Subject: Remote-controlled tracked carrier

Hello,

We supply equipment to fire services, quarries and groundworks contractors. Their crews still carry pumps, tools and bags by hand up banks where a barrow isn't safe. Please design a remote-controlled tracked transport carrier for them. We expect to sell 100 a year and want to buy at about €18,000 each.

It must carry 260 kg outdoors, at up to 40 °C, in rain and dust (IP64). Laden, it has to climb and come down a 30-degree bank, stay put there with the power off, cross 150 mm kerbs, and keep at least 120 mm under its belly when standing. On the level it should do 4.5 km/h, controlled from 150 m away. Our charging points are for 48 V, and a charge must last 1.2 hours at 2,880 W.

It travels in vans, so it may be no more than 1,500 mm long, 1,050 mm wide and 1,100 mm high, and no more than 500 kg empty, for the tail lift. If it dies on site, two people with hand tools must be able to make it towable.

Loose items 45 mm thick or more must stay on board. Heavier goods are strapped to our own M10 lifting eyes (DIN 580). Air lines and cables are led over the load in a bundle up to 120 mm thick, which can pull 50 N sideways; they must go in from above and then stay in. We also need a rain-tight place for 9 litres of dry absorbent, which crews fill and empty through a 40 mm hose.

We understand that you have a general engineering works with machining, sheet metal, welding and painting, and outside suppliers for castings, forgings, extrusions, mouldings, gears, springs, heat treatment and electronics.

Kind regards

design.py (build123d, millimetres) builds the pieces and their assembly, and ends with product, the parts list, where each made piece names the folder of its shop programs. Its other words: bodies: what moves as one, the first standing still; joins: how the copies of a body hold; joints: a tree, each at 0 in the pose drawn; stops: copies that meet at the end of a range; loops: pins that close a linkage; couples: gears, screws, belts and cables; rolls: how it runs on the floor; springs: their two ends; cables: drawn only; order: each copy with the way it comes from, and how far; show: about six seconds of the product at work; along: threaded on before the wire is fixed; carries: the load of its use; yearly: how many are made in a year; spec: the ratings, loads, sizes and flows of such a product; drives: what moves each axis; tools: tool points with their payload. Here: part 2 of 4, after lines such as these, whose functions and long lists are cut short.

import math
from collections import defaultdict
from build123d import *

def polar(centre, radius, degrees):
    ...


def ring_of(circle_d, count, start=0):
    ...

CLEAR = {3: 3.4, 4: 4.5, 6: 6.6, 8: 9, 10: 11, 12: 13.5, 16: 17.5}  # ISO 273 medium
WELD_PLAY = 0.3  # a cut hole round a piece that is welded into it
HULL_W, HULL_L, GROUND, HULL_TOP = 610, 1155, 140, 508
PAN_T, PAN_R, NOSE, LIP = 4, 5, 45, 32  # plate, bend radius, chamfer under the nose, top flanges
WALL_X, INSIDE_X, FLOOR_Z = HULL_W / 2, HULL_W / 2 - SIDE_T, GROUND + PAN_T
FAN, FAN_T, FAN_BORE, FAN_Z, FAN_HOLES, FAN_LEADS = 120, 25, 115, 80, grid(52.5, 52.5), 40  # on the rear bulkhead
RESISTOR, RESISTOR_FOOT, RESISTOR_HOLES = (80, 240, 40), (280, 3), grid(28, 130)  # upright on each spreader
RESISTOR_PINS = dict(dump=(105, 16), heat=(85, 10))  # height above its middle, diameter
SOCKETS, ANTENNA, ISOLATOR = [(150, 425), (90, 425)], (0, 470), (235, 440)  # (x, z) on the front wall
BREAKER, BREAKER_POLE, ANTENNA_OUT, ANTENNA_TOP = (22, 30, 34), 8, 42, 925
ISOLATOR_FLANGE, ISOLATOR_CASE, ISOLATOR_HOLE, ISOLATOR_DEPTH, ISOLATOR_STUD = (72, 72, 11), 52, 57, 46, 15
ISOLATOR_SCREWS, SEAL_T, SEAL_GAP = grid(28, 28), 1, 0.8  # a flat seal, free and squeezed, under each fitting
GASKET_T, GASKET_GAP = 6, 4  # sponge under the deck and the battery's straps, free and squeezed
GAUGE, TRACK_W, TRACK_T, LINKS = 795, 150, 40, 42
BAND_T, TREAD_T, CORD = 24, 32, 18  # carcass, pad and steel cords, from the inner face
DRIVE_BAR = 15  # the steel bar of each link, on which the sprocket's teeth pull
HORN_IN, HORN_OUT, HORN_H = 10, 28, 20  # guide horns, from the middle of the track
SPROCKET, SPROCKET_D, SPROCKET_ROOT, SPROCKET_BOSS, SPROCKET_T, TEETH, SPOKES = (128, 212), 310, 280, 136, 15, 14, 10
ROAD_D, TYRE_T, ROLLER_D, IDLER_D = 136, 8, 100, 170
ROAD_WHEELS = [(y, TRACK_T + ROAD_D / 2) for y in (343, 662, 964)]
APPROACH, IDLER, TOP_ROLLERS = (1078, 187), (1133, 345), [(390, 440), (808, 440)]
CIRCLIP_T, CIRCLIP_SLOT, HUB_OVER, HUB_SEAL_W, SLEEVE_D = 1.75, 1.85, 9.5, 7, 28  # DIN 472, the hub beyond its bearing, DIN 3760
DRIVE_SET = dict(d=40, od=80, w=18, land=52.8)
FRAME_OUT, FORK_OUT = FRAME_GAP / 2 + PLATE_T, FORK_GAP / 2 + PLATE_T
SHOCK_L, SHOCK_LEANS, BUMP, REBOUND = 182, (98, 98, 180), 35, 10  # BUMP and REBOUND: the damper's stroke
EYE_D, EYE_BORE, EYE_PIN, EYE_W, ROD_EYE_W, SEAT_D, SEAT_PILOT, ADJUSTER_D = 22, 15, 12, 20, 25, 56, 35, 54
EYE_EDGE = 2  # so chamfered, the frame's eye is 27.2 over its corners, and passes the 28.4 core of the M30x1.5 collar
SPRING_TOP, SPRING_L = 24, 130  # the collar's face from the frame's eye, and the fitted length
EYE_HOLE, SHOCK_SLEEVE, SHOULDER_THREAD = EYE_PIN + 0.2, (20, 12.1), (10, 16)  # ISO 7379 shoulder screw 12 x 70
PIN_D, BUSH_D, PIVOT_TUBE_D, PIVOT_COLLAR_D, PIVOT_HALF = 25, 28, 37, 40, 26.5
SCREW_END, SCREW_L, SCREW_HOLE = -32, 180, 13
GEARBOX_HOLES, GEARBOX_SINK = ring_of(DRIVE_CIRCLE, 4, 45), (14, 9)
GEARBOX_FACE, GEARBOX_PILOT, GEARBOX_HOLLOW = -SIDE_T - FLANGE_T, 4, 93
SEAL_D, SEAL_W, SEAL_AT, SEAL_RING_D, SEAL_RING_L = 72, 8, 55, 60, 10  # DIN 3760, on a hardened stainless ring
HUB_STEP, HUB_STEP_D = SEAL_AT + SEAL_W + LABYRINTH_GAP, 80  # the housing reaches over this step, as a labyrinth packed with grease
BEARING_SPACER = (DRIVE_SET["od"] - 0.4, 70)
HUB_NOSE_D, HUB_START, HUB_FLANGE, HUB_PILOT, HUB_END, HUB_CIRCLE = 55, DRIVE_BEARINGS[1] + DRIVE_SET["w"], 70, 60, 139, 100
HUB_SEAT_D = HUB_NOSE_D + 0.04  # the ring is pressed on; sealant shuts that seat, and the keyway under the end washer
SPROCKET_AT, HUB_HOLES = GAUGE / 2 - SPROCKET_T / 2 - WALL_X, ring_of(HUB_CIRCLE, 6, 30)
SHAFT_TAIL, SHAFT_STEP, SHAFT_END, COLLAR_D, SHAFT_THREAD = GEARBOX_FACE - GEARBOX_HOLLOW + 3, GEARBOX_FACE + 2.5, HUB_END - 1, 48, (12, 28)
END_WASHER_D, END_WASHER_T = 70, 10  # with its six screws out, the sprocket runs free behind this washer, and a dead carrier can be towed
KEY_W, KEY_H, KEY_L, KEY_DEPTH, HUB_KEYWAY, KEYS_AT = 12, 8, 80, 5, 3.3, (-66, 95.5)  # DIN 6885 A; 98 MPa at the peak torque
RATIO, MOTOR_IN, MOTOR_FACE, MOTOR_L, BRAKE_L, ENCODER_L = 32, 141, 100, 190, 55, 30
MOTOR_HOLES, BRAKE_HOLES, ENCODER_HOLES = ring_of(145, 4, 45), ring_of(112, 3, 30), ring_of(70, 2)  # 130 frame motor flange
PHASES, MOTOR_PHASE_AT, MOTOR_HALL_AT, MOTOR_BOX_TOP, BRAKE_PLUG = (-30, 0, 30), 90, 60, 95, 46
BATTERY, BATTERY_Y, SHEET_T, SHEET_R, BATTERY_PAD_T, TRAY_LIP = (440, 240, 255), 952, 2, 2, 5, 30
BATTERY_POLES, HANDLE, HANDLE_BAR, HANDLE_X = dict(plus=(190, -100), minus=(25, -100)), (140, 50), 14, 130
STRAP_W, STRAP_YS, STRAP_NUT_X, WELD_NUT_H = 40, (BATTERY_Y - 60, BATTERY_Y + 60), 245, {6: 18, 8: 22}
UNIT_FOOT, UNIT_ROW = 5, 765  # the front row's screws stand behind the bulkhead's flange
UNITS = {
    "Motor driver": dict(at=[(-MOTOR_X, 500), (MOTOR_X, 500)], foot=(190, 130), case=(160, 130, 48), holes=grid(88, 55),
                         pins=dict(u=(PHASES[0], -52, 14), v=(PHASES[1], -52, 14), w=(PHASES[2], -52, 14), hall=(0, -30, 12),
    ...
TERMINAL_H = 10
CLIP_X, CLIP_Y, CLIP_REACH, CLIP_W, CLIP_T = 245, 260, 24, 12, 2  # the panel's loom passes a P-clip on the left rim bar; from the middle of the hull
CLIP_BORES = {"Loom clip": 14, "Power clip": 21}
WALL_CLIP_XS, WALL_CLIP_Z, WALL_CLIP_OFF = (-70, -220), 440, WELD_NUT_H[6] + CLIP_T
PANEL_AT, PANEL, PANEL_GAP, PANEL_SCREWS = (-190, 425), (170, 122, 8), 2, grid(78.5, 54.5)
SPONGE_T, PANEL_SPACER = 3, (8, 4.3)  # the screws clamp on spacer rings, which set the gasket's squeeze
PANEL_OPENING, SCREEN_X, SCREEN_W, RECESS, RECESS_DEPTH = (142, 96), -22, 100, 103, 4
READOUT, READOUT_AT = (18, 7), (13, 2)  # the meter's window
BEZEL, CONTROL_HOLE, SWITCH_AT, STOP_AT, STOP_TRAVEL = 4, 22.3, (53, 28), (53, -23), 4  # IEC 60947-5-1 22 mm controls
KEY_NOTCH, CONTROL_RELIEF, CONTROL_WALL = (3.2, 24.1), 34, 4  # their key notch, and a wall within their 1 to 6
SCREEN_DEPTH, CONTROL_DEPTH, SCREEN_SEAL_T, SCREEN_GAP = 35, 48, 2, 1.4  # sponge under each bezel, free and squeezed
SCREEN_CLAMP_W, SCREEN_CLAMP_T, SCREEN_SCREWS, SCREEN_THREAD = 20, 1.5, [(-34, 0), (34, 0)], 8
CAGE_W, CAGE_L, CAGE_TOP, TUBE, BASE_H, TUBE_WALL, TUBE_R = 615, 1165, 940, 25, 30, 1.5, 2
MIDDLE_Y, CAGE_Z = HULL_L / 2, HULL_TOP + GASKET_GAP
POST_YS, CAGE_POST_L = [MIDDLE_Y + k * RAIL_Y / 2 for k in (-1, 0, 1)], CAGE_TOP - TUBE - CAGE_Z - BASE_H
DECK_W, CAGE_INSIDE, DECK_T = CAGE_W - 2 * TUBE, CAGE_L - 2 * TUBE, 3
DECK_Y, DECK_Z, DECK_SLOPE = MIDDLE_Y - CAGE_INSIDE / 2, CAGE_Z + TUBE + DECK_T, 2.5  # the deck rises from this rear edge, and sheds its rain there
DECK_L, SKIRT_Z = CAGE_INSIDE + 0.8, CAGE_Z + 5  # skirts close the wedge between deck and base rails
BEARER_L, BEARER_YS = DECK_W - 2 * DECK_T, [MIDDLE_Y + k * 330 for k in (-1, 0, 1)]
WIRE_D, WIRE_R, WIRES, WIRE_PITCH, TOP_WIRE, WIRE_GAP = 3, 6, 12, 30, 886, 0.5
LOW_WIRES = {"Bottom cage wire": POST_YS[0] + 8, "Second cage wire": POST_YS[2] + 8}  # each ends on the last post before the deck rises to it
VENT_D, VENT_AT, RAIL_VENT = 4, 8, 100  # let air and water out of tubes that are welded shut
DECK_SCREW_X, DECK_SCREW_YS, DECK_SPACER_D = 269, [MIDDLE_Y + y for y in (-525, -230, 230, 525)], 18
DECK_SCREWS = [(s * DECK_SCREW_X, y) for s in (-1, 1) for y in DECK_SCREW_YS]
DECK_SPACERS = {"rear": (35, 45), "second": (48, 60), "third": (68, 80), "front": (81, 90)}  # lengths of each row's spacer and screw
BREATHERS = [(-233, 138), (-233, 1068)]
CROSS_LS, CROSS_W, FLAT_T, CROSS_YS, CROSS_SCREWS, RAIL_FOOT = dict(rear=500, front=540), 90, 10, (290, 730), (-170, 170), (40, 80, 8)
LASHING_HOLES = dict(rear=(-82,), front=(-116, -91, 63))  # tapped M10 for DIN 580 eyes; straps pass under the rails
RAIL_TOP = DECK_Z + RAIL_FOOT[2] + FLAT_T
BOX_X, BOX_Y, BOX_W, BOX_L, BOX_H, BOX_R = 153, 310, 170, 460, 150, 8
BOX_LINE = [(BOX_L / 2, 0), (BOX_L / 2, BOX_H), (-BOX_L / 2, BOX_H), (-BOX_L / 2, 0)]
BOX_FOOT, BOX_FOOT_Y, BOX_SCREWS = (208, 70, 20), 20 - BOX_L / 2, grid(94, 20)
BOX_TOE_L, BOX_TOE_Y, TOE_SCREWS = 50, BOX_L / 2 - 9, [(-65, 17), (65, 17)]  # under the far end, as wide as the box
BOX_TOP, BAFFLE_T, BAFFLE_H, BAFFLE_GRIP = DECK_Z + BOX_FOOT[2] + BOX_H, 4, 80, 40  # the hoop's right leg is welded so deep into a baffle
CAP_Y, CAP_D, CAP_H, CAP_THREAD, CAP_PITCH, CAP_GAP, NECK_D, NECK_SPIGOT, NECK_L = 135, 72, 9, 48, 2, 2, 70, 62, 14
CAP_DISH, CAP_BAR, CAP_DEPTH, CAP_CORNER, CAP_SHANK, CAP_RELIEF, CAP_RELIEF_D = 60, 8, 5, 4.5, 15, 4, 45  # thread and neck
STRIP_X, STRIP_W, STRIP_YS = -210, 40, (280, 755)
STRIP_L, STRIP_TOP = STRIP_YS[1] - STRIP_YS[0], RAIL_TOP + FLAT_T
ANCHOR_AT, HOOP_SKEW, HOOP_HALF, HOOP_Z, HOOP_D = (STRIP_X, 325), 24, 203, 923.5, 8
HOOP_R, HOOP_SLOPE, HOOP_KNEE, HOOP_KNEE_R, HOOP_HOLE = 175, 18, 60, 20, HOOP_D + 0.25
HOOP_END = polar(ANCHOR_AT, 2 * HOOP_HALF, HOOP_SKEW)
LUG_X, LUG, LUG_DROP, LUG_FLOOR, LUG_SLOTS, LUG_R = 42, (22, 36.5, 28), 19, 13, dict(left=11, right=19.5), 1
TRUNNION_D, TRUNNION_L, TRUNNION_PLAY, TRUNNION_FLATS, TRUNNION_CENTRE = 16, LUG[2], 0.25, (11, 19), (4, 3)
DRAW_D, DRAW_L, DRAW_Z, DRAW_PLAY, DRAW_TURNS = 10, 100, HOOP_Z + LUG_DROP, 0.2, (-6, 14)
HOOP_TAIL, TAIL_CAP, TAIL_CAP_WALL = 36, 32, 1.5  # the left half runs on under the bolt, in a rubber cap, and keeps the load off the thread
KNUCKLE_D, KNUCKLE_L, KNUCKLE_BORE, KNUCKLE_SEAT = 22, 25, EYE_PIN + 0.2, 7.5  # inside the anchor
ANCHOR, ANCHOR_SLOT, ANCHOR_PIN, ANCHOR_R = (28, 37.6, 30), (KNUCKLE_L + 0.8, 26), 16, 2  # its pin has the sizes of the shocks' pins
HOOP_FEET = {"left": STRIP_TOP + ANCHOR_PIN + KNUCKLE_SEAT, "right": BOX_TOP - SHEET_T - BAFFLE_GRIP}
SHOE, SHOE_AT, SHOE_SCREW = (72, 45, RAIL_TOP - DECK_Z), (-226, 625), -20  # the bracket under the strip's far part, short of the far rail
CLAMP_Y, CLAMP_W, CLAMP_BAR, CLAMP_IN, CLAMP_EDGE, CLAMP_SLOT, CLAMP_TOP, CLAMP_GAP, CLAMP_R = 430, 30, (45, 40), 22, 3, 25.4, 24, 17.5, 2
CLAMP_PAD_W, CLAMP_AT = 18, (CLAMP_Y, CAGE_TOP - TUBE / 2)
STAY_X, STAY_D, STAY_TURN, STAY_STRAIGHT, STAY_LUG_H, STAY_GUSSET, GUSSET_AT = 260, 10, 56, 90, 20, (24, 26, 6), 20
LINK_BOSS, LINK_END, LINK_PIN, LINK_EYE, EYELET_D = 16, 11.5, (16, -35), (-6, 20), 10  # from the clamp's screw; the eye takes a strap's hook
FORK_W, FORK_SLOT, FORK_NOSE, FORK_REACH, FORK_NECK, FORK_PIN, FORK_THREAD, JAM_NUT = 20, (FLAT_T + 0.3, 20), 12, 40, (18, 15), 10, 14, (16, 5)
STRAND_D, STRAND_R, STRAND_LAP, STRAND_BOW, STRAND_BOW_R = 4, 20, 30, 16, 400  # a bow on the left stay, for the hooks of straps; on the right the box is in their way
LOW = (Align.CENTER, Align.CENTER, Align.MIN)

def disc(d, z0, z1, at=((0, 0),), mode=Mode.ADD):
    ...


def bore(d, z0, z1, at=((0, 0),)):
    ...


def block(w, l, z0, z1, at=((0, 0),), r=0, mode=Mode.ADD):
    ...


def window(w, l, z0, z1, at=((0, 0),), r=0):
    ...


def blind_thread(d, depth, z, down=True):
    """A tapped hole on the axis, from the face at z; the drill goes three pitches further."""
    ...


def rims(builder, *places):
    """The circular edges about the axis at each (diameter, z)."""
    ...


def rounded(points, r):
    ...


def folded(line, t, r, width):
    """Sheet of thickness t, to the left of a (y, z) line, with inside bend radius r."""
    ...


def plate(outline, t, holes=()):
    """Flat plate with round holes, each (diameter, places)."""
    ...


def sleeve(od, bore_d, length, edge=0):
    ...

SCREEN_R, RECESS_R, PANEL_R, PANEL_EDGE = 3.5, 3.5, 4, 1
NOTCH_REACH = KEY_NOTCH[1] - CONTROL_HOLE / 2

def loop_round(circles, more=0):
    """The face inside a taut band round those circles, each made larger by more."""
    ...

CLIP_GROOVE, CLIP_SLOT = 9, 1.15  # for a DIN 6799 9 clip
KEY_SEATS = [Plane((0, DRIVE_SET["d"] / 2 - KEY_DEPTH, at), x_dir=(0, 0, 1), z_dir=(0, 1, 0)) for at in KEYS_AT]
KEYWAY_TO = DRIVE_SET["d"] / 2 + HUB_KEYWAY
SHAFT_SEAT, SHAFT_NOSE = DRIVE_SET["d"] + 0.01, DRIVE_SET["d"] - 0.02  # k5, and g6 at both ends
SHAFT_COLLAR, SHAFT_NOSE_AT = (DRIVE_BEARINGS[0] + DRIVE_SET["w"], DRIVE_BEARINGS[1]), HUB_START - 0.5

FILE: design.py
def make_drive_shaft():
    with BuildPart() as p:
        disc(SHAFT_NOSE, SHAFT_TAIL, SHAFT_END)
        disc(SHAFT_SEAT, SHAFT_STEP, SHAFT_NOSE_AT)
        disc(COLLAR_D, *SHAFT_COLLAR)
        chamfer(rims(p, (SHAFT_NOSE, SHAFT_TAIL), (SHAFT_NOSE, SHAFT_END)), 1)
        blind_thread(*SHAFT_THREAD, SHAFT_END)
        with BuildSketch(*KEY_SEATS):
            SlotOverall(KEY_L, KEY_W)
        extrude(amount=KEY_H, mode=Mode.SUBTRACT)
    return p.part


def make_bearing_spacer():
    """Between the outer rings, and a little shorter than the shaft's collar: the pair is pushed in and out through it, not through the balls."""
    return sleeve(*BEARING_SPACER, SHAFT_COLLAR[1] - SHAFT_COLLAR[0] - 0.2, 0.5)


def make_sprocket_hub():
    flange_d, pilot, d = HUB_CIRCLE + 24, HUB_PILOT - 0.05, DRIVE_SET["d"]
    with BuildPart() as p:
        disc(HUB_SEAT_D, HUB_START, HUB_STEP)
        disc(HUB_STEP_D, HUB_STEP, HUB_FLANGE)
        disc(flange_d, HUB_FLANGE, SPROCKET_AT)
        disc(pilot, SPROCKET_AT, HUB_END)
        bore(d, HUB_START, HUB_END)
        chamfer(rims(p, (HUB_SEAT_D, HUB_START)), 1.5)  # leads the seal's ring on, and leaves a face that bears on the inner ring alone
        chamfer(rims(p, (d, HUB_START), (HUB_STEP_D, HUB_STEP), (flange_d, HUB_FLANGE), (flange_d, SPROCKET_AT), (pilot, HUB_END)), 0.8)
        window(KEYWAY_TO, KEY_W, HUB_START, HUB_END, [(KEYWAY_TO / 2, 0)])
        bore(10, HUB_FLANGE, SPROCKET_AT, HUB_HOLES)
    return p.part


def make_seal_ring():
    """The track of the hull's lip seal; its chamfers lead the lips on."""
    with BuildPart() as p:
        disc(SEAL_RING_D, 0, SEAL_RING_L)
        bore(HUB_NOSE_D, 0, SEAL_RING_L)
        chamfer(rims(p, (SEAL_RING_D, 0), (SEAL_RING_D, SEAL_RING_L)), 1)
        chamfer(rims(p, (HUB_NOSE_D, 0), (HUB_NOSE_D, SEAL_RING_L)), 0.5)
    return p.part


def make_sprocket():
    root, tip, spoke = SPROCKET_ROOT / 2, SPROCKET_D / 2, 360 / SPOKES
    with BuildSketch() as gap:
        Circle(root - 20)
        Circle(SPROCKET_BOSS / 2, mode=Mode.SUBTRACT)
        Polygon((30, 0), polar((30, 0), root, -spoke / 2), polar((30, 0), root, spoke / 2), align=None, mode=Mode.INTERSECT)
        fillet(gap.vertices(), 6)
    flank = [(root - 12, 26), (root + 7, 18), (tip, 6)]
    tooth = rounded([*((r, -w) for r, w in flank), *flank[::-1]], 4)
    with BuildSketch() as s:
        Circle(root)
        with PolarLocations(0, TEETH, 90):
            add(tooth)
        with PolarLocations(0, SPOKES, 90 + spoke / 2):
            add(gap.sketch, mode=Mode.SUBTRACT)
    return plate(s.sketch, SPROCKET_T, [(HUB_PILOT, [(0, 0)]), (CLEAR[10], ring_of(HUB_CIRCLE, 6))])


def make_end_washer():
    return sleeve(END_WASHER_D, CLEAR[12], END_WASHER_T)


TRACK_WHEELS = [(SPROCKET, SPROCKET_ROOT / 2), *((w, ROAD_D / 2) for w in ROAD_WHEELS[::2]), (APPROACH, ROLLER_D / 2), (IDLER, IDLER_D / 2),
                *((w, ROLLER_D / 2) for w in TOP_ROLLERS[::-1])]


def make_track():
    """Endless rubber track: pads and L-shaped lugs outside; guide horns and pockets for the sprocket inside."""
    cords = loop_round(TRACK_WHEELS, CORD).face().outer_wire()
    start = cords.param_at_point(polar(SPROCKET, SPROCKET_ROOT / 2 + CORD, 180))
    middle, pitch, half = Face(cords).center(), cords.length / LINKS, TRACK_W / 2

    def frames(offset):
        """At each link: x along the track, z outward from its inner face."""
        for k in range(LINKS):
            u = (start + (k + offset) / LINKS) % 1
            point, way = cords.position_at(u), cords.tangent_at(u)
            out = Vector(way.Y, -way.X)
            out = out if out.dot(point - middle) > 0 else -out
            yield Plane(point - out * CORD, x_dir=(-out.Y, out.X, 0), z_dir=out).location

    with BuildPart(mode=Mode.PRIVATE) as link:
        block(pitch - 6, TRACK_W, CORD - 2, TREAD_T)
        window(12, 50, BAND_T - 2, TREAD_T, [(-pitch / 2 + 8, 0)])
        block(12, 44, CORD + 2, TREAD_T, [(pitch / 2 + 2, 0)])
        for s in (-1, 1):
            block(22, half - 30, TREAD_T, TRACK_T + 1, [(-4, s * (half + 30) / 2)])
            block(40, 15, TREAD_T, TRACK_T + 1, [(5, s * 32.5)])
            with BuildSketch(Plane.XZ.offset(s * HORN_IN)):
                Polygon((-9, -HORN_H), (9, -HORN_H), (15, CORD), (-15, CORD), align=None)
            extrude(amount=s * (HORN_OUT - HORN_IN))
        with Locations((0, 0, BAND_T)):
            Cylinder(4.5, TRACK_W + 8, rotation=(90, 0, 0))  # ends of the cross bars
    with BuildPart() as p:
        extrude(loop_round(TRACK_WHEELS, BAND_T) - loop_round(TRACK_WHEELS), half - 1, both=True)
        with Locations(*frames(0)):
            Box(pitch - DRIVE_BAR, SPROCKET_T + 3, SPROCKET_D - SPROCKET_ROOT + 2, mode=Mode.SUBTRACT)
        with Locations(*frames(0.5)):
            add(link.part)
        extrude(loop_round(TRACK_WHEELS, TRACK_T), TRACK_W, both=True, mode=Mode.INTERSECT)  # the lugs bend with the band
    return p.part


def make_gearbox():
    with BuildPart() as p:
        disc(128, -20, 0)
        disc(DRIVE_SET["od"] - 0.02, 0, GEARBOX_PILOT)
        chamfer(rims(p, (DRIVE_SET["od"] - 0.02, GEARBOX_PILOT)), 0.6)
        disc(115, -MOTOR_IN - 60, -20)
        with BuildSketch(Plane((0, 0, -MOTOR_IN), z_dir=(0, 1, 0))):
            Circle(55)
        extrude(amount=MOTOR_FACE - 10)
        with BuildSketch(face := Plane((0, MOTOR_FACE, -MOTOR_IN), z_dir=(0, 1, 0))):
            RectangleRounded(130, 130, 10)
        extrude(amount=-16)
        with Locations(face):
            bore(110, -5, 0)
            bore(32, -7.8, 0)
            bore(45.4, -60, -7.8)
            bore(25.4, -MOTOR_FACE, 0)
            bore(8, -16, 0, MOTOR_HOLES)
        bore(55.4, -GEARBOX_HOLLOW - 7, GEARBOX_PILOT)
        bore(80.4, -GEARBOX_HOLLOW - 7, -GEARBOX_HOLLOW + 20.2)
        bore(30.4, -MOTOR_IN - 20, 0)
        bore(8, -18, 0, GEARBOX_HOLES)
    return p.part


def make_gearbox_output():
    with BuildPart() as p:
        disc(55, -GEARBOX_HOLLOW - 6.8, 2)
        disc(80, -GEARBOX_HOLLOW - 6.8, -GEARBOX_HOLLOW + 20)  # the planet carrier
        disc(30, -MOTOR_IN - 19.8, -GEARBOX_HOLLOW - 6.8)
        bore(DRIVE_SET["d"], -GEARBOX_HOLLOW, 2)
        window(KEY_W, KEYWAY_TO, -GEARBOX_HOLLOW, 2, [(0, KEYWAY_TO / 2)])
    return p.part


def make_gearbox_input():
    with BuildPart() as p:
        disc(45, 8, 59.8)
        disc(25, 59.8, MOTOR_FACE - 16)
        bore(22, 8, 52)
        window(6, 13.8, 8, 52, [(0, 6.9)])
    return p.part


def make_motor():
    with BuildPart() as p:
        block(130, 130, -12, 0, r=10)
        disc(109.97, 0, 4)
        disc(114, -MOTOR_L, -12)
        with Locations((0, 0, -MOTOR_L + 20)), PolarLocations(58, 20, 9):
            Box(10, 4, MOTOR_L - 50, align=LOW)
        disc(127, -MOTOR_L, -MOTOR_L + 20)
        block(84, MOTOR_BOX_TOP - 40, -110, -45, [(0, (MOTOR_BOX_TOP + 40) / 2)], r=5)
        with Locations(Plane((0, MOTOR_BOX_TOP, 0), x_dir=(1, 0, 0), z_dir=(0, 1, 0))):
            disc(18, 0, TERMINAL_H, [(x, MOTOR_PHASE_AT) for x in PHASES])
            disc(14, 0, TERMINAL_H, [(0, MOTOR_HALL_AT)])
        bore(72, -155, -35)
        bore(25.2, -MOTOR_L, 4)
        bore(CLEAR[8], -12, 0, MOTOR_HOLES)
        bore(6, -MOTOR_L, -MOTOR_L + 14, BRAKE_HOLES)
    return p.part


def make_motor_rotor():
    with BuildPart() as p:
        disc(22, 0, 50)
        block(6, 13.5, 10, 46, [(0, 6.75)])
        disc(25, -MOTOR_L, 0)
        disc(70.6, -154.5, -35.5)
        disc(15, -MOTOR_L - 30, -MOTOR_L)
        block(5, 9.5, -MOTOR_L - 26, -MOTOR_L - 4, [(0, 4.75)])
        disc(12, -MOTOR_L - BRAKE_L - ENCODER_L + 4, -MOTOR_L - 30)
        window(12, 2, -MOTOR_L - BRAKE_L - ENCODER_L, -MOTOR_L - BRAKE_L + 4, [(0, 6)])  # flat for the encoder
    return p.part


def make_brake():
    with BuildPart() as p:
        disc(127, -BRAKE_L, 0)
        chamfer(rims(p, (127, -BRAKE_L)), 1)
        disc(12, -BRAKE_L - TERMINAL_H, -BRAKE_L, [(0, BRAKE_PLUG)])
        bore(97, -16, -6)
        bore(30, -BRAKE_L, 0)
        bore(CLEAR[6], -BRAKE_L, 0, BRAKE_HOLES)
        bore(3, -BRAKE_L, -BRAKE_L + 9, ENCODER_HOLES)
    return p.part


def make_brake_disc():
    with BuildPart() as p:
        disc(95, -15.8, -6.2)
        disc(29.6, -26, 0)
        bore(15, -26, 0)
        window(5, 9.8, -26, 0, [(0, 4.9)])
    return p.part


def make_encoder():
    with BuildPart() as p:
        disc(58, -ENCODER_L, 0)
        block(80, 14, -2, 0, r=4)
        disc(12, -ENCODER_L - TERMINAL_H, -ENCODER_L)
        bore(20.2, -ENCODER_L + 2, -2)
        bore(13, -2, 0)
        bore(CLEAR[3], -2, 0, ENCODER_HOLES)
    return p.part


def make_encoder_hub():
    with BuildPart() as p:
        disc(20, -ENCODER_L + 2.1, -2.1)
        bore(12, -ENCODER_L, 0)
        block(8, 2, -ENCODER_L + 2.1, -2.1, [(0, 6)])
    return p.part


# ---------------------------------------------------------------- deck and cage
def tube(length, h=TUBE, mitred=False, holes=()):
    """Square tube along x; a mitred one is longest on its -y side. Holes are (diameter, x, through both walls)."""
    with BuildPart() as p:
        with BuildSketch(Plane.YZ):
            RectangleRounded(TUBE, h, TUBE_R)
            RectangleRounded(TUBE - 2 * TUBE_WALL, h - 2 * TUBE_WALL, TUBE_R - TUBE_WALL, mode=Mode.SUBTRACT)
        extrude(amount=length / 2, both=True)
        for s in (-1, 1) if mitred else ():
            split(bisect_by=Plane((s * (length - TUBE) / 2, 0, 0), z_dir=(-s, -1, 0)))
        for d, x, through in holes:
            with Locations((x, 0 if through else TUBE / 2, 0)):
                Cylinder(d / 2, TUBE * (2 if through else 0.5), rotation=(90, 0, 0), mode=Mode.SUBTRACT)
    return p.part


def make_base_side_rail():
    return tube(CAGE_L, BASE_H, True, [(VENT_D, RAIL_VENT, False)])


def make_base_end_rail():
    return tube(CAGE_W, BASE_H, True)


def make_top_side_rail():
    return tube(CAGE_L, TUBE, True, [(CLEAR[8], CLAMP_Y - MIDDLE_Y, True)])


def make_top_end_rail():
    return tube(CAGE_W, TUBE, True)


def make_cage_post():
    return tube(CAGE_POST_L, holes=[(VENT_D, VENT_AT - CAGE_POST_L / 2, False)])


def make_deck_bearer():
    return tube(BEARER_L, holes=[(VENT_D, 0, False)])


WIRE_X, WIRE_Y = (DECK_W - WIRE_D) / 2, (CAGE_INSIDE - WIRE_D) / 2


def make_cage_wire():
    """One turn round the inside of the posts; its ends meet on the front middle post."""
    with BuildPart() as p:
        with BuildLine():
            FilletPolyline((WIRE_GAP / 2, WIRE_Y), (WIRE_X, WIRE_Y), (WIRE_X, -WIRE_Y), (-WIRE_X, -WIRE_Y), (-WIRE_X, WIRE_Y), (-WIRE_GAP / 2, WIRE_Y), radius=WIRE_R)
        with BuildSketch(Plane((WIRE_GAP / 2, WIRE_Y, 0), z_dir=(1, 0, 0))):
            Circle(WIRE_D / 2)
        sweep()
    return p.part


def low_wire(name):
    """Round the rear of the cage, and along each side to a post."""
    end = LOW_WIRES[name] - MIDDLE_Y
    with BuildPart() as p:
        with BuildLine():
            FilletPolyline((WIRE_X, end), (WIRE_X, -WIRE_Y), (-WIRE_X, -WIRE_Y), (-WIRE_X, end), radius=WIRE_R)
        with BuildSketch(Plane((WIRE_X, end, 0), z_dir=(0, -1, 0))):
            Circle(WIRE_D / 2)
        sweep()
    return p.part


def make_bottom_cage_wire():
    return low_wire("Bottom cage wire")


def make_second_cage_wire():
    return low_wire("Second cage wire")


ON_DECK = Pos(0, DECK_Y, DECK_Z) * Rot(DECK_SLOPE, 0, 0) * Pos(0, -DECK_Y, -DECK_Z)
RAIL_NUTS = [*((x, y) for y in CROSS_YS for x in CROSS_SCREWS), (SHOE_AT[0] + SHOE_SCREW, SHOE_AT[1])]
BOX_NUTS = [(BOX_X + x, BOX_Y + at + y) for at, screws in ((BOX_FOOT_Y, BOX_SCREWS), (BOX_TOE_Y, TOE_SCREWS)) for x, y in screws]


def under_deck(y):
    """The height of the deck's underside above the floor."""
    slope = math.radians(DECK_SLOPE)
    return DECK_Z + (y - DECK_Y) * math.tan(slope) - DECK_T / math.cos(slope)


def make_deck():
    spacers = [(x, DECK_Y + (y - DECK_Y) / math.cos(math.radians(DECK_SLOPE))) for x, y in DECK_SCREWS]
    with BuildSketch() as s:
        with Locations((0, DECK_Y + DECK_L / 2)):
            Rectangle(DECK_W, DECK_L)
    return plate(s.sketch, DECK_T, [(DECK_SPACER_D + 2 * WELD_PLAY, spacers), (CLEAR[8], RAIL_NUTS), (CLEAR[6], BOX_NUTS), (16.5, BREATHERS)])


def make_side_skirt():
    """Welded along the inside of a base rail; the deck lies on its edge."""
    rear, front = DECK_Y, DECK_Y + CAGE_INSIDE
    return plate(rounded([(rear, SKIRT_Z), (front, SKIRT_Z), (front, under_deck(front)), (rear, under_deck(rear))], 0), DECK_T)


def make_front_skirt():
    with BuildPart() as p:
        block(BEARER_L, under_deck(DECK_Y + CAGE_INSIDE - DECK_T) - SKIRT_Z, 0, DECK_T)
    return p.part


def deck_spacer(row):
    """Stands on the hull's rim, and so sets the squeeze of the gasket; it is welded through the deck, and gives its screw a level seat."""
    return sleeve(DECK_SPACER_D, CLEAR[8], DECK_SPACERS[row][0], 0.5)


def make_rear_deck_spacer():
    return deck_spacer("rear")


def make_second_deck_spacer():
    return deck_spacer("second")


def make_third_deck_spacer():
    return deck_spacer("third")


def make_front_deck_spacer():
    return deck_spacer("front")


def make_deck_gasket():
    """Self-adhesive; it lies between the flat of the hull's rim and the flat of the cage's base rails."""
    with BuildSketch() as s:
        RectangleRounded(HULL_W - 4, HULL_L - 2 * (PAN_T + PAN_R), 3)
        RectangleRounded(DECK_W + 2 * TUBE_R, CAGE_INSIDE + 2 * TUBE_R, 3, mode=Mode.SUBTRACT)
    return plate(s.sketch, GASKET_T)


# ---------------------------------------------------------------- yellow fittings
SINK_D = 18  # ISO 10642 M8


def cross_rail(end):
    with BuildPart() as p:
        block(CROSS_LS[end], CROSS_W, 0, FLAT_T, r=4)
        with Locations(*[(x, 0, FLAT_T) for x in CROSS_SCREWS]):
            CounterSinkHole(CLEAR[8] / 2, SINK_D / 2, counter_sink_angle=90)
        bore(10, 0, FLAT_T, [(x, 0) for x in LASHING_HOLES[end]])
    return p.part


def make_rear_cross_rail():
    return cross_rail("rear")


def make_front_cross_rail():
    return cross_rail("front")


def make_rail_foot():
    with BuildPart() as p:
        block(*RAIL_FOOT[:2], 0, RAIL_FOOT[2], r=4)
        bore(CLEAR[8], 0, RAIL_FOOT[2])
    return p.part

def make_strip():
    with BuildPart() as p:
        block(STRIP_W, STRIP_L, -FLAT_T / 2, FLAT_T / 2)
    return p.part


def make_strip_shoe():
    """Carries the strip, and is screwed to the deck beside it."""
    with BuildPart() as p:
        block(*SHOE[:2], -SHOE[2] / 2, SHOE[2] / 2)
        with Locations((SHOE_SCREW, 0, SHOE[2] / 2)):
            CounterSinkHole(CLEAR[8] / 2, SINK_D / 2, counter_sink_angle=90)
    return p.part


def make_hoop_anchor():
    """The fork in which the left half of the hoop is hinged."""
    (width, length, height), (slot, depth) = ANCHOR, ANCHOR_SLOT
    with BuildPart() as p:
        block(width, length, 0, height)
        with BuildSketch(Plane.YZ):
            with Locations((0, height)):
                RectangleRounded(slot, 2 * depth, ANCHOR_R)
        extrude(amount=width, both=True, mode=Mode.SUBTRACT)
        with Locations((0, 0, ANCHOR_PIN)):
            Cylinder(EYE_HOLE / 2, length, rotation=(90, 0, 0), mode=Mode.SUBTRACT)
    return p.part


def knuckle_blank():
    return sleeve(KNUCKLE_D, KNUCKLE_BORE, KNUCKLE_L, 0.5)


def make_hoop_knuckle():
    """The hoop's left leg is welded into the hole in its wall."""
    with BuildPart() as p:
        add(knuckle_blank())
        with Locations(Plane((0, 0, KNUCKLE_L / 2), z_dir=(0, 1, 0))):
            bore(HOOP_HOLE, 0, KNUCKLE_D)
    return p.part


def rod(d, corners, r):
    with BuildPart() as p:
        with BuildLine():
            FilletPolyline(*corners, radius=r)
        with BuildSketch(Plane(Vector(*corners[0]), z_dir=Vector(*corners[1]) - Vector(*corners[0]))):
            Circle(d / 2)
        sweep()
    return p.part


# Each half, from its foot to its tip: x outward from the hoop's middle, y up from its crown
HOOP_TIPS, HOOP_RADII = {"left": LUG_X - LUG[0] / 2 - HOOP_TAIL, "right": LUG_X - LUG[0] / 2}, [HOOP_R, HOOP_KNEE_R]
HOOP_SHOULDER = (HOOP_HALF, (HOOP_KNEE - HOOP_HALF) * math.tan(math.radians(HOOP_SLOPE)))
HOOP_LINES = {side: [(HOOP_HALF, z - HOOP_Z), HOOP_SHOULDER, (HOOP_KNEE, 0), (HOOP_TIPS[side], 0)] for side, z in HOOP_FEET.items()}


def make_left_hoop_half():
    return rod(HOOP_D, HOOP_LINES["left"], HOOP_RADII)


def make_right_hoop_half():
    return rod(HOOP_D, HOOP_LINES["right"], HOOP_RADII)


LUG_BORE, LUG_TOP = TRUNNION_D + TRUNNION_PLAY, LUG[0] / 2


def hoop_lug(side):
    """A fork, with its trunnion along z at the origin; the hoop passes through its base along x, and is welded at both faces."""
    width, height, depth = LUG
    with BuildPart() as p:
        block(width, height, -depth / 2, depth / 2, [(0, LUG_TOP - height / 2)])
        with BuildSketch(Plane.YZ):
            with Locations((LUG_TOP, 0)):
                RectangleRounded(2 * (LUG_TOP + LUG_FLOOR), LUG_SLOTS[side], LUG_R)
            with Locations((-LUG_DROP, 0)):
                Circle(HOOP_HOLE / 2)
        extrude(amount=width, both=True, mode=Mode.SUBTRACT)
        bore(LUG_BORE, -depth, depth)
    return p.part


def make_left_hoop_lug():
    return hoop_lug("left")


def make_right_hoop_lug():
    return hoop_lug("right")


def trunnion_blank():
    half, (centre_d, centre_depth) = TRUNNION_L / 2, TRUNNION_CENTRE
    with BuildPart() as p:
        disc(TRUNNION_D, -half, half)
        chamfer(rims(p, (TRUNNION_D, -half), (TRUNNION_D, half)), 0.8)
        bore(centre_d, half - centre_depth, half)
        bore(centre_d, -half, centre_depth - half)
    return p.part


def trunnion(hole):
    """Turns in a lug, along z; the draw bolt crosses it along x, and keeps it there."""
    with BuildPart() as p:
        add(trunnion_blank())
        Cylinder(hole / 2, TRUNNION_D, rotation=(0, 90, 0), mode=Mode.SUBTRACT)
    return p.part


def make_trunnion_nut():
    return trunnion(DRAW_D)


EYE_CLEAR = DRAW_D + 0.4


def make_trunnion_eye():
    """The bolt's head bears on one flat, and its lock nut runs against the other."""
    flats, length = TRUNNION_FLATS
    with BuildPart() as p:
        add(trunnion(EYE_CLEAR))
        window(TRUNNION_D, TRUNNION_D, -length / 2, length / 2, [(s * (flats + TRUNNION_D) / 2, 0) for s in (-1, 1)])
    return p.part


CLAMP_OUT, CLAMP_DROP = CLAMP_BAR[0] - CLAMP_IN, CLAMP_BAR[1] - CLAMP_TOP
CLAMP_MIDDLE = ((CLAMP_OUT - CLAMP_IN) / 2, (CLAMP_TOP - CLAMP_DROP) / 2)


def make_side_clamp():
    """Saddle over a top rail, x outward and y up from the rail's middle. Its screw clamps the stay's link to the inner jaw, and pins the rail."""
    with BuildPart() as p:
        block(*CLAMP_BAR, -CLAMP_W / 2, CLAMP_W / 2, [CLAMP_MIDDLE], r=CLAMP_EDGE)
        window(CLAMP_SLOT, 4 * CLAMP_GAP, -CLAMP_W, CLAMP_W, [(0, -CLAMP_GAP)], r=CLAMP_R)
        with Locations(Plane.YZ):
            bore(8, -CLAMP_IN, 0)
            bore(CLEAR[8], 0, CLAMP_OUT)
    return p.part


def make_clamp_pad():
    """Lies in the saddle's throat, on the rail."""
    with BuildPart() as p:
        block(CLAMP_PAD_W, CLAMP_W, 0, CLAMP_GAP - TUBE / 2, r=1)
    return p.part


PIN_EYE = FORK_PIN + 0.2


def make_clamp_link():
    """Hangs on the clamp's screw, at the origin; the stay's fork is pinned to its lower end."""
    with BuildSketch() as s:
        for end in (LINK_PIN, LINK_EYE):
            add(loop_round([((0, 0), LINK_BOSS), (end, LINK_END)]))
    return plate(s.sketch, FLAT_T, [(CLEAR[8], [(0, 0)]), (PIN_EYE, [LINK_PIN]), (EYELET_D, [LINK_EYE])])


# The stay lies between its pins, on the x axis of its own plane, and bows toward -y.
STAY_ENDS = [(CLAMP_AT[0] + LINK_PIN[0], CLAMP_AT[1] + LINK_PIN[1]), tuple((ON_DECK * Pos(0, CROSS_YS[1], RAIL_TOP + STAY_LUG_H)).position)[1:]]
STAY_SPAN, STAY_HALF_TURN = math.dist(*STAY_ENDS), math.radians(STAY_TURN / 2)
STAY_R = (STAY_SPAN / 2 - STAY_STRAIGHT * math.cos(STAY_HALF_TURN)) / math.sin(STAY_HALF_TURN)
STAY_START, STAY_THREAD, STRAND_START = FORK_REACH - FORK_THREAD, 28, FORK_REACH + 22  # from each pin


def on_stay(along, end):
    """A point on the straight at the stay's upper (end -1) or lower end, so far from its pin."""
    return polar((end * STAY_SPAN / 2, 0), along, -90 - end * (90 - STAY_TURN / 2))


STAY_LINE = [on_stay(STAY_START, -1), (0, -STAY_SPAN / 2 * math.tan(STAY_HALF_TURN)), on_stay(STAY_START, 1)]


def make_stay():
    """Round bar with one bend, and a thread at each end."""
    return rod(STAY_D, STAY_LINE, STAY_R)


STRAND_KNEES = [on_stay(STRAND_START + STRAND_LAP, end) for end in (-1, 1)]
STRAND_LINE = [on_stay(STRAND_START, -1), STRAND_KNEES[0], (0, STRAND_KNEES[0][1], STRAND_BOW), STRAND_KNEES[1], on_stay(STRAND_START, 1)]
STRAND_RADII = [STRAND_R, STRAND_BOW_R, STRAND_R]


def make_stay_strand():
    """Its ends lie beside the stay's straights, and are welded to them."""
    return rod(STRAND_D, STRAND_LINE, STRAND_RADII)


def make_stay_lug():
    top = STAY_LUG_H + LINK_END
    return plate(rounded([(-24, 0), (26, 0), (26, top), (-11, top)], 3), FLAT_T, [(PIN_EYE, [(0, STAY_LUG_H)])])


def make_stay_gusset():
    width, height, t = STAY_GUSSET
    return plate(rounded([(0, 0), (width, 0), (width, 8), (10, height), (0, height)], 1), t)


def make_box_shell():
    with BuildPart() as p:
        folded(BOX_LINE, SHEET_T, BOX_R, BOX_W)
        bore(NECK_SPIGOT + WELD_PLAY, BOX_H - SHEET_T, BOX_H, [(0, -CAP_Y), (0, CAP_Y)])
        bore(HOOP_D + WELD_PLAY, BOX_H - SHEET_T, BOX_H, [(HOOP_END[0] - BOX_X, HOOP_END[1] - BOX_Y)])
    return p.part


def make_box_baffle():
    """Hangs across the box under its top, and leads the hoop's pull into both sides."""
    with BuildSketch() as s:
        Rectangle(BOX_W - 2 * SHEET_T, BAFFLE_H, align=(Align.CENTER, Align.MAX))
        with Locations((HOOP_END[0] - BOX_X, 0)):
            Rectangle(HOOP_D + WELD_PLAY, 2 * BAFFLE_GRIP, mode=Mode.SUBTRACT)
    return plate(s.sketch, BAFFLE_T)


def make_box_side():
    with BuildSketch() as s:
        Rectangle(BOX_L - 2 * SHEET_T, BOX_H - SHEET_T, align=(Align.CENTER, Align.MIN))
        fillet(s.vertices().group_by(Axis.Y)[-1], BOX_R)
    return plate(s.sketch, SHEET_T)


def make_box_bottom():
    with BuildPart() as p:
        block(BOX_W - 2 * SHEET_T, BOX_L - 2 * SHEET_T, 0, SHEET_T)
    return p.part


def make_box_foot():
    with BuildPart() as p:
        block(*BOX_FOOT[:2], 0, BOX_FOOT[2], r=5)
        bore(CLEAR[6], 0, BOX_FOOT[2], BOX_SCREWS)
    return p.part


def make_box_toe():
    with BuildPart() as p:
        block(BOX_W, BOX_TOE_L, 0, BOX_FOOT[2], r=5)
        bore(CLEAR[6], 0, BOX_FOOT[2], TOE_SCREWS)
    return p.part


def make_box_neck():
    with BuildPart() as p:
        disc(NECK_SPIGOT, -SHEET_T, 0)
        disc(NECK_D, -NECK_L, -SHEET_T)
        bore(CAP_THREAD, -NECK_L, 0)
    return p.part


def make_box_cap():
    with BuildSketch() as grip:
        Circle(CAP_DISH / 2)
        Rectangle(CAP_BAR, CAP_D, mode=Mode.SUBTRACT)
        fillet(grip.vertices(), CAP_CORNER)
    with BuildPart() as p:
        disc(CAP_D, 0, CAP_H)
        disc(CAP_RELIEF_D, -CAP_RELIEF, 0)
        disc(CAP_THREAD, -CAP_SHANK, -CAP_RELIEF)
        chamfer(rims(p, (CAP_D, CAP_H), (CAP_THREAD, -CAP_SHANK)), 1.5)
        extrude(Plane.XY.offset(CAP_H) * grip.sketch, -CAP_DEPTH, mode=Mode.SUBTRACT)
    return p.part


def make_cap_gasket():
    return sleeve(NECK_SPIGOT, CAP_RELIEF_D, SPONGE_T)  # captive behind the cap's thread, and squeezed to CAP_GAP


# ---------------------------------------------------------------- bought parts
SOCKET_HEAD = {3: (5.5, 2.5), 4: (7, 3), 6: (10, 5), 8: (13, 6), 10: (16, 8)}  # head, key
BUTTON_HEAD = {4: (7.6, 2.5), 6: (10.5, 4), 8: (14, 5), 10: (17.5, 6)}
HEXAGON = {8: (13, 5.3, 6.8, 9.2), 10: (16, 6.4, 8.4, 11.4), 12: (18, 7.5, 10.8, 14.4), 16: (24, 10, 14.8, 19.6)}  # flats, head, nut, lock nut
WASHER = {10: (10.5, 20, 2), 16: (17, 40, 6)}
BONDED_SEAL = {8: (14, 8.7, 1), 10: (16, 10.7, 1.5), 12: (22, 13.7, 1.5)}  # outside, bore, steel ring


def hexagon(flats, z0, z1, mode=Mode.ADD):
    with BuildSketch(Plane.XY.offset(z0), mode=Mode.PRIVATE) as s:
        RegularPolygon(flats / 2, 6, major_radius=False)
    extrude(s.sketch, z1 - z0, mode=mode)


def make_cap_screw(d, length):
    head, key = SOCKET_HEAD[d]
    with BuildPart() as p:
        disc(d, -length, 0)
        disc(head, 0, d)
        chamfer(rims(p, (head, d), (d, -length)), d / 14)
        hexagon(key, 0.45 * d, d, Mode.SUBTRACT)
    return p.part


def make_button_screw(d, length):
    (head, key), h = BUTTON_HEAD[d], 0.55 * d
    with BuildPart() as p:
        disc(d, -length, 0)
        disc(head, 0, h)
        fillet(rims(p, (head, h)), 0.8 * h)
        hexagon(key, 0.3 * h, h, Mode.SUBTRACT)
    return p.part


def make_countersunk_screw(d, length):
    head = 2.24 * d
    with BuildPart() as p:
        disc(d, -length, 0)
        with Locations((0, 0, (d - head) / 2)):
            Cone(d / 2, head / 2, (head - d) / 2, align=LOW)
        hexagon(5, -3.5, 0, Mode.SUBTRACT)
    return p.part


def make_bolt(d, length):
    with BuildPart() as p:
        disc(d, -length, 0)
        chamfer(rims(p, (d, -length)), 0.6)
        hexagon(HEXAGON[d][0], 0, HEXAGON[d][1])
    return p.part


def make_shoulder_screw():
    (d, threaded), shoulder = SHOULDER_THREAD, 2 * FRAME_OUT
    with BuildPart() as p:
        disc(18, 0, 9)
        disc(EYE_PIN - 0.04, -shoulder, 0)
        disc(d, -shoulder - threaded, -shoulder)
        chamfer(rims(p, (18, 9), (d, -shoulder - threaded)), 0.6)
        hexagon(6, 4, 9, Mode.SUBTRACT)
    return p.part


def make_tension_screw():
    with BuildPart() as p:
        disc(12, -SCREW_L, 0)
        chamfer(rims(p, (12, -SCREW_L)), 0.6)
    return p.part


def make_lock_nut(d):
    flats, _, body, height = HEXAGON[d]
    with BuildPart() as p:
        hexagon(flats, 0, body)
        disc(0.9 * flats, body, height)
        bore(d, 0, height)
    return p.part


def make_plain_nut(d, flats, height):
    with BuildPart() as p:
        hexagon(flats, 0, height)
        bore(d, 0, height)
    return p.part


def make_washer(d):
    return sleeve(WASHER[d][1], WASHER[d][0], WASHER[d][2])


def make_weld_nut(d):
    with BuildPart() as p:
        disc(2.5 * d, -WELD_NUT_H[d], 0)
        bore(d, 4 - WELD_NUT_H[d], 0)
    return p.part


def make_clinch_nut():
    with BuildPart() as p:
        disc(11, 0, 4)
        disc(8.75, -0.9, 0)
        bore(6, -0.9, 4)
    return p.part


def make_inner_ring(size):
    return sleeve(size["land"], size["d"], size["w"])


def make_outer_ring(size):
    return sleeve(size["od"], size["land"] + 0.6, size["w"], 0.3)


def make_circlip(size):
    with BuildPart() as p:
        disc(size["groove"], 0, CIRCLIP_T)
        bore(size["od"] - 5.5, 0, CIRCLIP_T)
        window(size["od"] / 3, size["od"], 0, CIRCLIP_T, [(0, size["od"] / 2)])
    return p.part


def make_e_clip():
    with BuildPart() as p:
        disc(18.5, 0, 1.1)
        bore(CLIP_GROOVE, 0, 1.1)
        window(10, 7.6, 0, 1.1, [(5, 0)])
    return p.part


def make_pivot_bush():
    with BuildPart() as p:
        disc(BUSH_D + 0.04, -20, 0)  # r6
        disc(35, 0, 2)
        bore(PIN_D, -20, 2)
    return p.part


def make_key():
    with BuildPart() as p:
        with BuildSketch():
            SlotOverall(KEY_L, KEY_W)
        extrude(amount=KEY_H)
    return p.part


def make_o_ring(inside, cord):
    with BuildPart() as p:
        Torus((inside + cord) / 2, cord / 2)
    return p.part


def make_tail_cap():
    """A tenth under the bar's size, and stretched over it."""
    with BuildPart() as p:
        disc(HOOP_D + 2 * TAIL_CAP_WALL, -TAIL_CAP, TAIL_CAP_WALL)
        fillet(rims(p, (HOOP_D + 2 * TAIL_CAP_WALL, TAIL_CAP_WALL)), 2)
        bore(HOOP_D - 0.1, -TAIL_CAP, 0)
    return p.part


def make_fork_end():
    """The pin's hole lies along x at the origin, and the neck points to +z."""
    (slot, depth), (neck_d, neck_l) = FORK_SLOT, FORK_NECK
    with BuildPart() as p:
        block(FORK_W, FORK_W, -FORK_NOSE, FORK_REACH - neck_l)
        chamfer(p.edges().filter_by(Axis.X).group_by(Axis.Z)[0], 4)
        disc(neck_d, FORK_REACH - neck_l, FORK_REACH)
        window(slot, FORK_W, -FORK_NOSE, depth)
        bore(STAY_D, depth, FORK_REACH)
        Cylinder(FORK_PIN / 2, FORK_W, rotation=(0, 90, 0), mode=Mode.SUBTRACT)
    return p.part


FORK_GRIP = FORK_W + 0.4


def make_fork_pin():
    with BuildPart() as p:
        disc(14, 0, 3)
        disc(FORK_PIN - 0.05, -FORK_GRIP, 0)
        disc(CLIP_GROOVE, -FORK_GRIP - CLIP_SLOT, -FORK_GRIP)
        disc(FORK_PIN - 0.05, -FORK_GRIP - 4, -FORK_GRIP - CLIP_SLOT)
        chamfer(rims(p, (14, 3), (FORK_PIN - 0.05, -FORK_GRIP - 4)), 0.6)
    return p.part


def make_cable_clip(inside):
    """The ring's axis lies along y; the foot runs toward +x from its top."""
    with BuildPart() as p:
        with BuildSketch(Plane.XZ):
            with Locations((0, -inside / 2)):
                Circle(inside / 2 + CLIP_T)
                Circle(inside / 2, mode=Mode.SUBTRACT)
            Rectangle(CLIP_REACH + CLIP_W / 2, CLIP_T, align=(Align.MIN, Align.MIN))
        extrude(amount=CLIP_W / 2, both=True)
        bore(CLEAR[6], 0, CLIP_T, [(CLIP_REACH, 0)])
    return p.part


PISTON = (56, 74)  # from the damper's frame eye, at rest


def make_damper_body():
    with BuildPart() as p:
        Cylinder(EYE_D / 2, EYE_W, rotation=(0, 90, 0))
        chamfer(p.edges().filter_by(GeomType.CIRCLE), EYE_EDGE)
        block(EYE_W - 2 * EYE_EDGE - 1, 14, 0, 14)
        disc(30, 14, 40)
        disc(28, 40, 108)
        bore(22.1, PISTON[0] - BUMP, PISTON[1] + REBOUND)
        bore(10.1, PISTON[1], 108)
        Cylinder(EYE_BORE / 2, EYE_W, rotation=(0, 90, 0), mode=Mode.SUBTRACT)
    return p.part


def make_damper_rod():
    seat = SPRING_TOP + SPRING_L
    with BuildPart() as p:
        disc(22, *PISTON)
        disc(10, PISTON[1], seat)
        disc(SEAT_D, seat, seat + 4)
        disc(SEAT_PILOT, seat - 3, seat)
        block(18, 14, seat + 4, SHOCK_L)
        with Locations((0, 0, SHOCK_L)):
            Cylinder(EYE_D / 2, ROD_EYE_W, rotation=(0, 90, 0))
            Cylinder(EYE_PIN / 2, ROD_EYE_W, rotation=(0, 90, 0), mode=Mode.SUBTRACT)
    return p.part


def make_spring_collar():
    with BuildPart() as p:
        disc(ADJUSTER_D, SPRING_TOP - 8, SPRING_TOP)
        disc(SEAT_PILOT, SPRING_TOP, SPRING_TOP + 3)
        bore(30, 0, SPRING_TOP + 3)
        bore(6, 0, SPRING_TOP, ring_of(ADJUSTER_D, 6))
    return p.part


def make_battery():
    top, (length, height), handles = BATTERY[2], HANDLE, [(-HANDLE_X, 0), (HANDLE_X, 0)]
    with BuildPart() as p:
        Box(*BATTERY, align=LOW)
        fillet(p.edges(), 6)
        disc(24, top, top + TERMINAL_H, BATTERY_POLES.values())
        block(length, HANDLE_BAR, top, top + height, handles, r=5)
        window(length - 2 * HANDLE_BAR, HANDLE_BAR, top, top + height - HANDLE_BAR, handles)
    return p.part


def make_fan():
    with BuildPart() as p:
        block(FAN, FAN, 0, FAN_T, r=5)
        bore(FAN_BORE, 0, FAN_T)
        disc(45, 0, FAN_T - 2)
        block(FAN, 5, 0, 4)
        block(5, FAN, 0, 4)
        block(10, TERMINAL_H, FAN_T / 2 - 5, FAN_T / 2 + 5, [(s * FAN_LEADS, -(FAN + TERMINAL_H) / 2) for s in (-1, 1)])
        bore(CLEAR[4], 0, FAN_T, FAN_HOLES)
    return p.part


def make_dump_resistor():
    width, length, height = RESISTOR
    with BuildPart() as p:
        block(width, RESISTOR_FOOT[0], 0, RESISTOR_FOOT[1], r=4)
        block(width, length, RESISTOR_FOOT[1], height)
        for y, d in RESISTOR_PINS.values():
            disc(d, height, height + TERMINAL_H, [(0, y)])
        bore(CLEAR[6], 0, RESISTOR_FOOT[1], RESISTOR_HOLES)
    return p.part


def make_breaker():
    """The case lies behind the wall, and the button's bushing passes through it."""
    width, height, depth = BREAKER
    with BuildPart() as p:
        block(width, height, -depth, 0, r=2)
        disc(12, 0, 12)
        disc(6, 12, 19)
        disc(10, -depth - TERMINAL_H, -depth, [(0, -BREAKER_POLE), (0, BREAKER_POLE)])
    return p.part


def make_breaker_boot():
    with BuildPart() as p:
        hexagon(18, 0, 8)
        disc(15, 8, 18)
        fillet(rims(p, (15, 18)), 4)
        bore(12, 0, 8)
        bore(8, 8, 16)
    return p.part


def make_unit(name):
    """A cased electrical unit on a foot, with its terminals and sockets on top."""
    u = UNITS[name]
    w, l, h = u["case"]
    with BuildPart() as p:
        block(*u["foot"], 0, UNIT_FOOT, r=4)
        block(w, l, UNIT_FOOT, h, r=4)
        for x, y, d in u["pins"].values():
            disc(d, h, h + TERMINAL_H, [(x, y)])
        bore(CLEAR[4], 0, UNIT_FOOT, u["holes"])
    return p.part


def make_screen(height, readout=False):
    """Panel instrument with a bezel, and two threaded inserts in its back."""
    bezel = RECESS_DEPTH - SCREEN_GAP
    with BuildPart() as p:
        block(SCREEN_W, height, 0, bezel, r=2)
        window(SCREEN_W - 8, height - 8, bezel - 0.7, bezel, r=1)
        if readout:
            window(*READOUT, bezel - 1.5, bezel, [READOUT_AT])
        block(SCREEN_W - 2 * BEZEL - 0.4, height - 2 * BEZEL - 0.4, -SCREEN_DEPTH, 0, r=SCREEN_R)
        disc(12, -SCREEN_DEPTH - TERMINAL_H, -SCREEN_DEPTH)
        bore(3, -SCREEN_DEPTH, SCREEN_THREAD - SCREEN_DEPTH, SCREEN_SCREWS)
    return p.part


def make_screen_clamp():
    """Screwed home on an instrument's back; its legs stand on the panel, and set the squeeze of the sponge."""
    inside, back, feet = SCREEN_W - 2 * BEZEL + 0.2, -SCREEN_DEPTH - SCREEN_CLAMP_T, RECESS_DEPTH - PANEL[2] - SCREEN_GAP
    with BuildPart() as p:
        block(inside + 2 * SCREEN_CLAMP_T, SCREEN_CLAMP_W, back, feet)
        window(inside, SCREEN_CLAMP_W, -SCREEN_DEPTH, feet)
        bore(13, back, -SCREEN_DEPTH)
        bore(CLEAR[3], back, -SCREEN_DEPTH, SCREEN_SCREWS)
    return p.part


def make_control_body(bezel_d):
    with BuildPart() as p:
        disc(bezel_d, 0, 5)
        chamfer(rims(p, (bezel_d, 5)), 1)
        disc(22, -20, 0)
        block(NOTCH_REACH - 0.3, KEY_NOTCH[0] - 0.2, -CONTROL_WALL, 0, [((NOTCH_REACH - 0.3) / 2, 0)])
        disc(20, -CONTROL_DEPTH, -20)
        bore(12.2, -4, 5)
        bore(15.2, -7 - STOP_TRAVEL, -4)
    return p.part


def make_stop_head():
    with BuildPart() as p:
        disc(28, 5 + STOP_TRAVEL, 17)
        fillet(rims(p, (28, 17)), 4)
        bore(14, 16, 17)
        disc(12, -4, 5 + STOP_TRAVEL)
        disc(15, -7, -4)
    return p.part


def make_switch_knob():
    with BuildPart() as p:
        disc(29, 5.2, 11)
        chamfer(rims(p, (29, 11)), 1.5)
        block(8, 25, 11, 17, r=3)
        disc(12, -4.1, 5.2)
        disc(15, -6.9 - STOP_TRAVEL, -4.1)
    return p.part


def make_isolator():
    top = ISOLATOR_FLANGE[2]
    with BuildPart() as p:
        block(*ISOLATOR_FLANGE[:2], 0, top, r=8)
        disc(ISOLATOR_CASE, TERMINAL_H - ISOLATOR_DEPTH, 0)
        disc(16, -ISOLATOR_DEPTH, TERMINAL_H - ISOLATOR_DEPTH, [(-ISOLATOR_STUD, 0), (ISOLATOR_STUD, 0)])
        bore(12.2, 0, top)
        bore(20.2, -10, 0)
        bore(CLEAR[4], 0, top, ISOLATOR_SCREWS)
    return p.part


def make_isolator_knob():
    top = ISOLATOR_FLANGE[2]
    with BuildPart() as p:
        disc(48, top + 0.2, top + 6)
        block(12, 54, top + 6, top + 22, r=5)
        disc(12, -0.1, top + 0.2)
        disc(20, -9.9, -0.1)
    return p.part


def make_isolator_seal():
    return plate(RectangleRounded(*ISOLATOR_FLANGE[:2], 8), SEAL_T, [(ISOLATOR_HOLE, [(0, 0)]), (CLEAR[4], ISOLATOR_SCREWS)])


def make_screen_seal(height):
    with BuildPart() as p:
        block(SCREEN_W, height, 0, SCREEN_SEAL_T, r=2)
        window(SCREEN_W - 2 * BEZEL + 1, height - 2 * BEZEL + 1, 0, SCREEN_SEAL_T, r=SCREEN_R)  # it slips over the case
    return p.part


def make_control_seal():
    with BuildPart() as p:
        add(sleeve(28, 22, SEAL_T))
        window(NOTCH_REACH - 0.3, KEY_NOTCH[0] - 0.2, 0, SEAL_T, [((NOTCH_REACH - 0.3) / 2, 0)])
    return p.part


def make_socket():
    with BuildPart() as p:
        disc(32, 0, 4)
        disc(28, 4, 18)
        fillet(rims(p, (28, 18)), 2)
        disc(22, -14, 0)
        disc(18, -30, -14)
    return p.part


def make_antenna():
    """A whip on a spring, ahead of the cage's front middle post; the dipole at its tip sends through the level wires."""
    height = ANTENNA_TOP - ANTENNA[1]
    with BuildPart() as p:
        disc(20, 0, ANTENNA_OUT + 10)
        disc(12, -14, 0)
        disc(8, -22, -14)
        with Locations(Plane((0, 0, ANTENNA_OUT), z_dir=(0, 1, 0))):
            disc(14, 0, 70)
            disc(6, 70, height - 130)
            disc(10, height - 130, height)
    return p.part


def make_breather():
    with BuildPart() as p:
        disc(37, 0, 4)
        disc(33, 4, 20)
        fillet(rims(p, (33, 20)), 3)
        disc(16, -13, 0)
        bore(9, -13, 10)
    return p.part


# ---------------------------------------------------------------- where each copy goes, and in which order
PLACES, BODIES, JOINS = defaultdict(list), defaultdict(list, hull=[]), []
JOINTS, LOOPS, STOPS, COUPLES, SPRINGS, DRIVES = ([] for _ in range(6))
UP, DOWN, AHEAD, BACK, RIGHT, LEFT = (0, 0, 1), (0, 0, -1), (0, 1, 0), (0, -1, 0), (1, 0, 0), (-1, 0, 0)
SIDES = {"left": -1, "right": 1}


def place(piece, at, body="hull", **joined):
    """One more copy of a piece; joined names the kind of join and the copies that it goes to."""
    PLACES[piece].append(at)
    copy = f"{piece}-{len(PLACES[piece])}"
    BODIES[body].append(copy)
    JOINS.extend([copy, other, kind] for kind, others in joined.items() for other in ([others] if isinstance(others, str) else others))
    return copy


def put(copies, way=None, travel=40, **more):
    step = {"put": [copies] if isinstance(copies, str) else list(copies), **more}
    return {**step, "from": list(way), "travel": travel} if way else step


def group(name, steps, way, travel, **more):
    return [{"group": name, "steps": steps}, put("@" + name, way, travel, **more)]


def across(x, at, out=1):
    """z along the axle through (y, z), pointing to side out; y stays forward."""
    return Plane((x, *at), x_dir=(0, 0, -out), z_dir=(out, 0, 0)).location


def upright(x, t, at=(0, 0), turn=0):
    """A plate of thickness t that stands lengthwise with its middle at x."""
    return Plane.YZ.offset(x - t / 2).location * Pos(*at) * Rot(0, 0, turn)


def facing(point, way):
    return Plane(point, x_dir=RIGHT, z_dir=way).location


def hinge(name, on, point, axis=RIGHT, **more):
    JOINTS.append({"name": name, "type": "hinge", "on": on, "moves": name, "at": list(point), "axis": list(axis), **more})


# each clip on a wall: its name, the wall, and its foot's frame with z toward that wall
WALL_CLIPS = [*(("Loom clip", "Hull pan-1", Plane((x, HULL_L - PAN_T - WALL_CLIP_OFF, WALL_CLIP_Z), x_dir=DOWN, z_dir=AHEAD).location) for x in WALL_CLIP_XS),
              *((name, f"{side.title()} hull side-1", Plane((s * (INSIDE_X - WALL_CLIP_OFF), BATTERY_Y, WALL_CLIP_Z), x_dir=DOWN, z_dir=(s, 0, 0)).location)
                for name, (side, s) in zip(CLIP_BORES, SIDES.items()))]


def off_wall(at):
    return [list(at.z_axis.direction * -40), [0, 0, 150]]
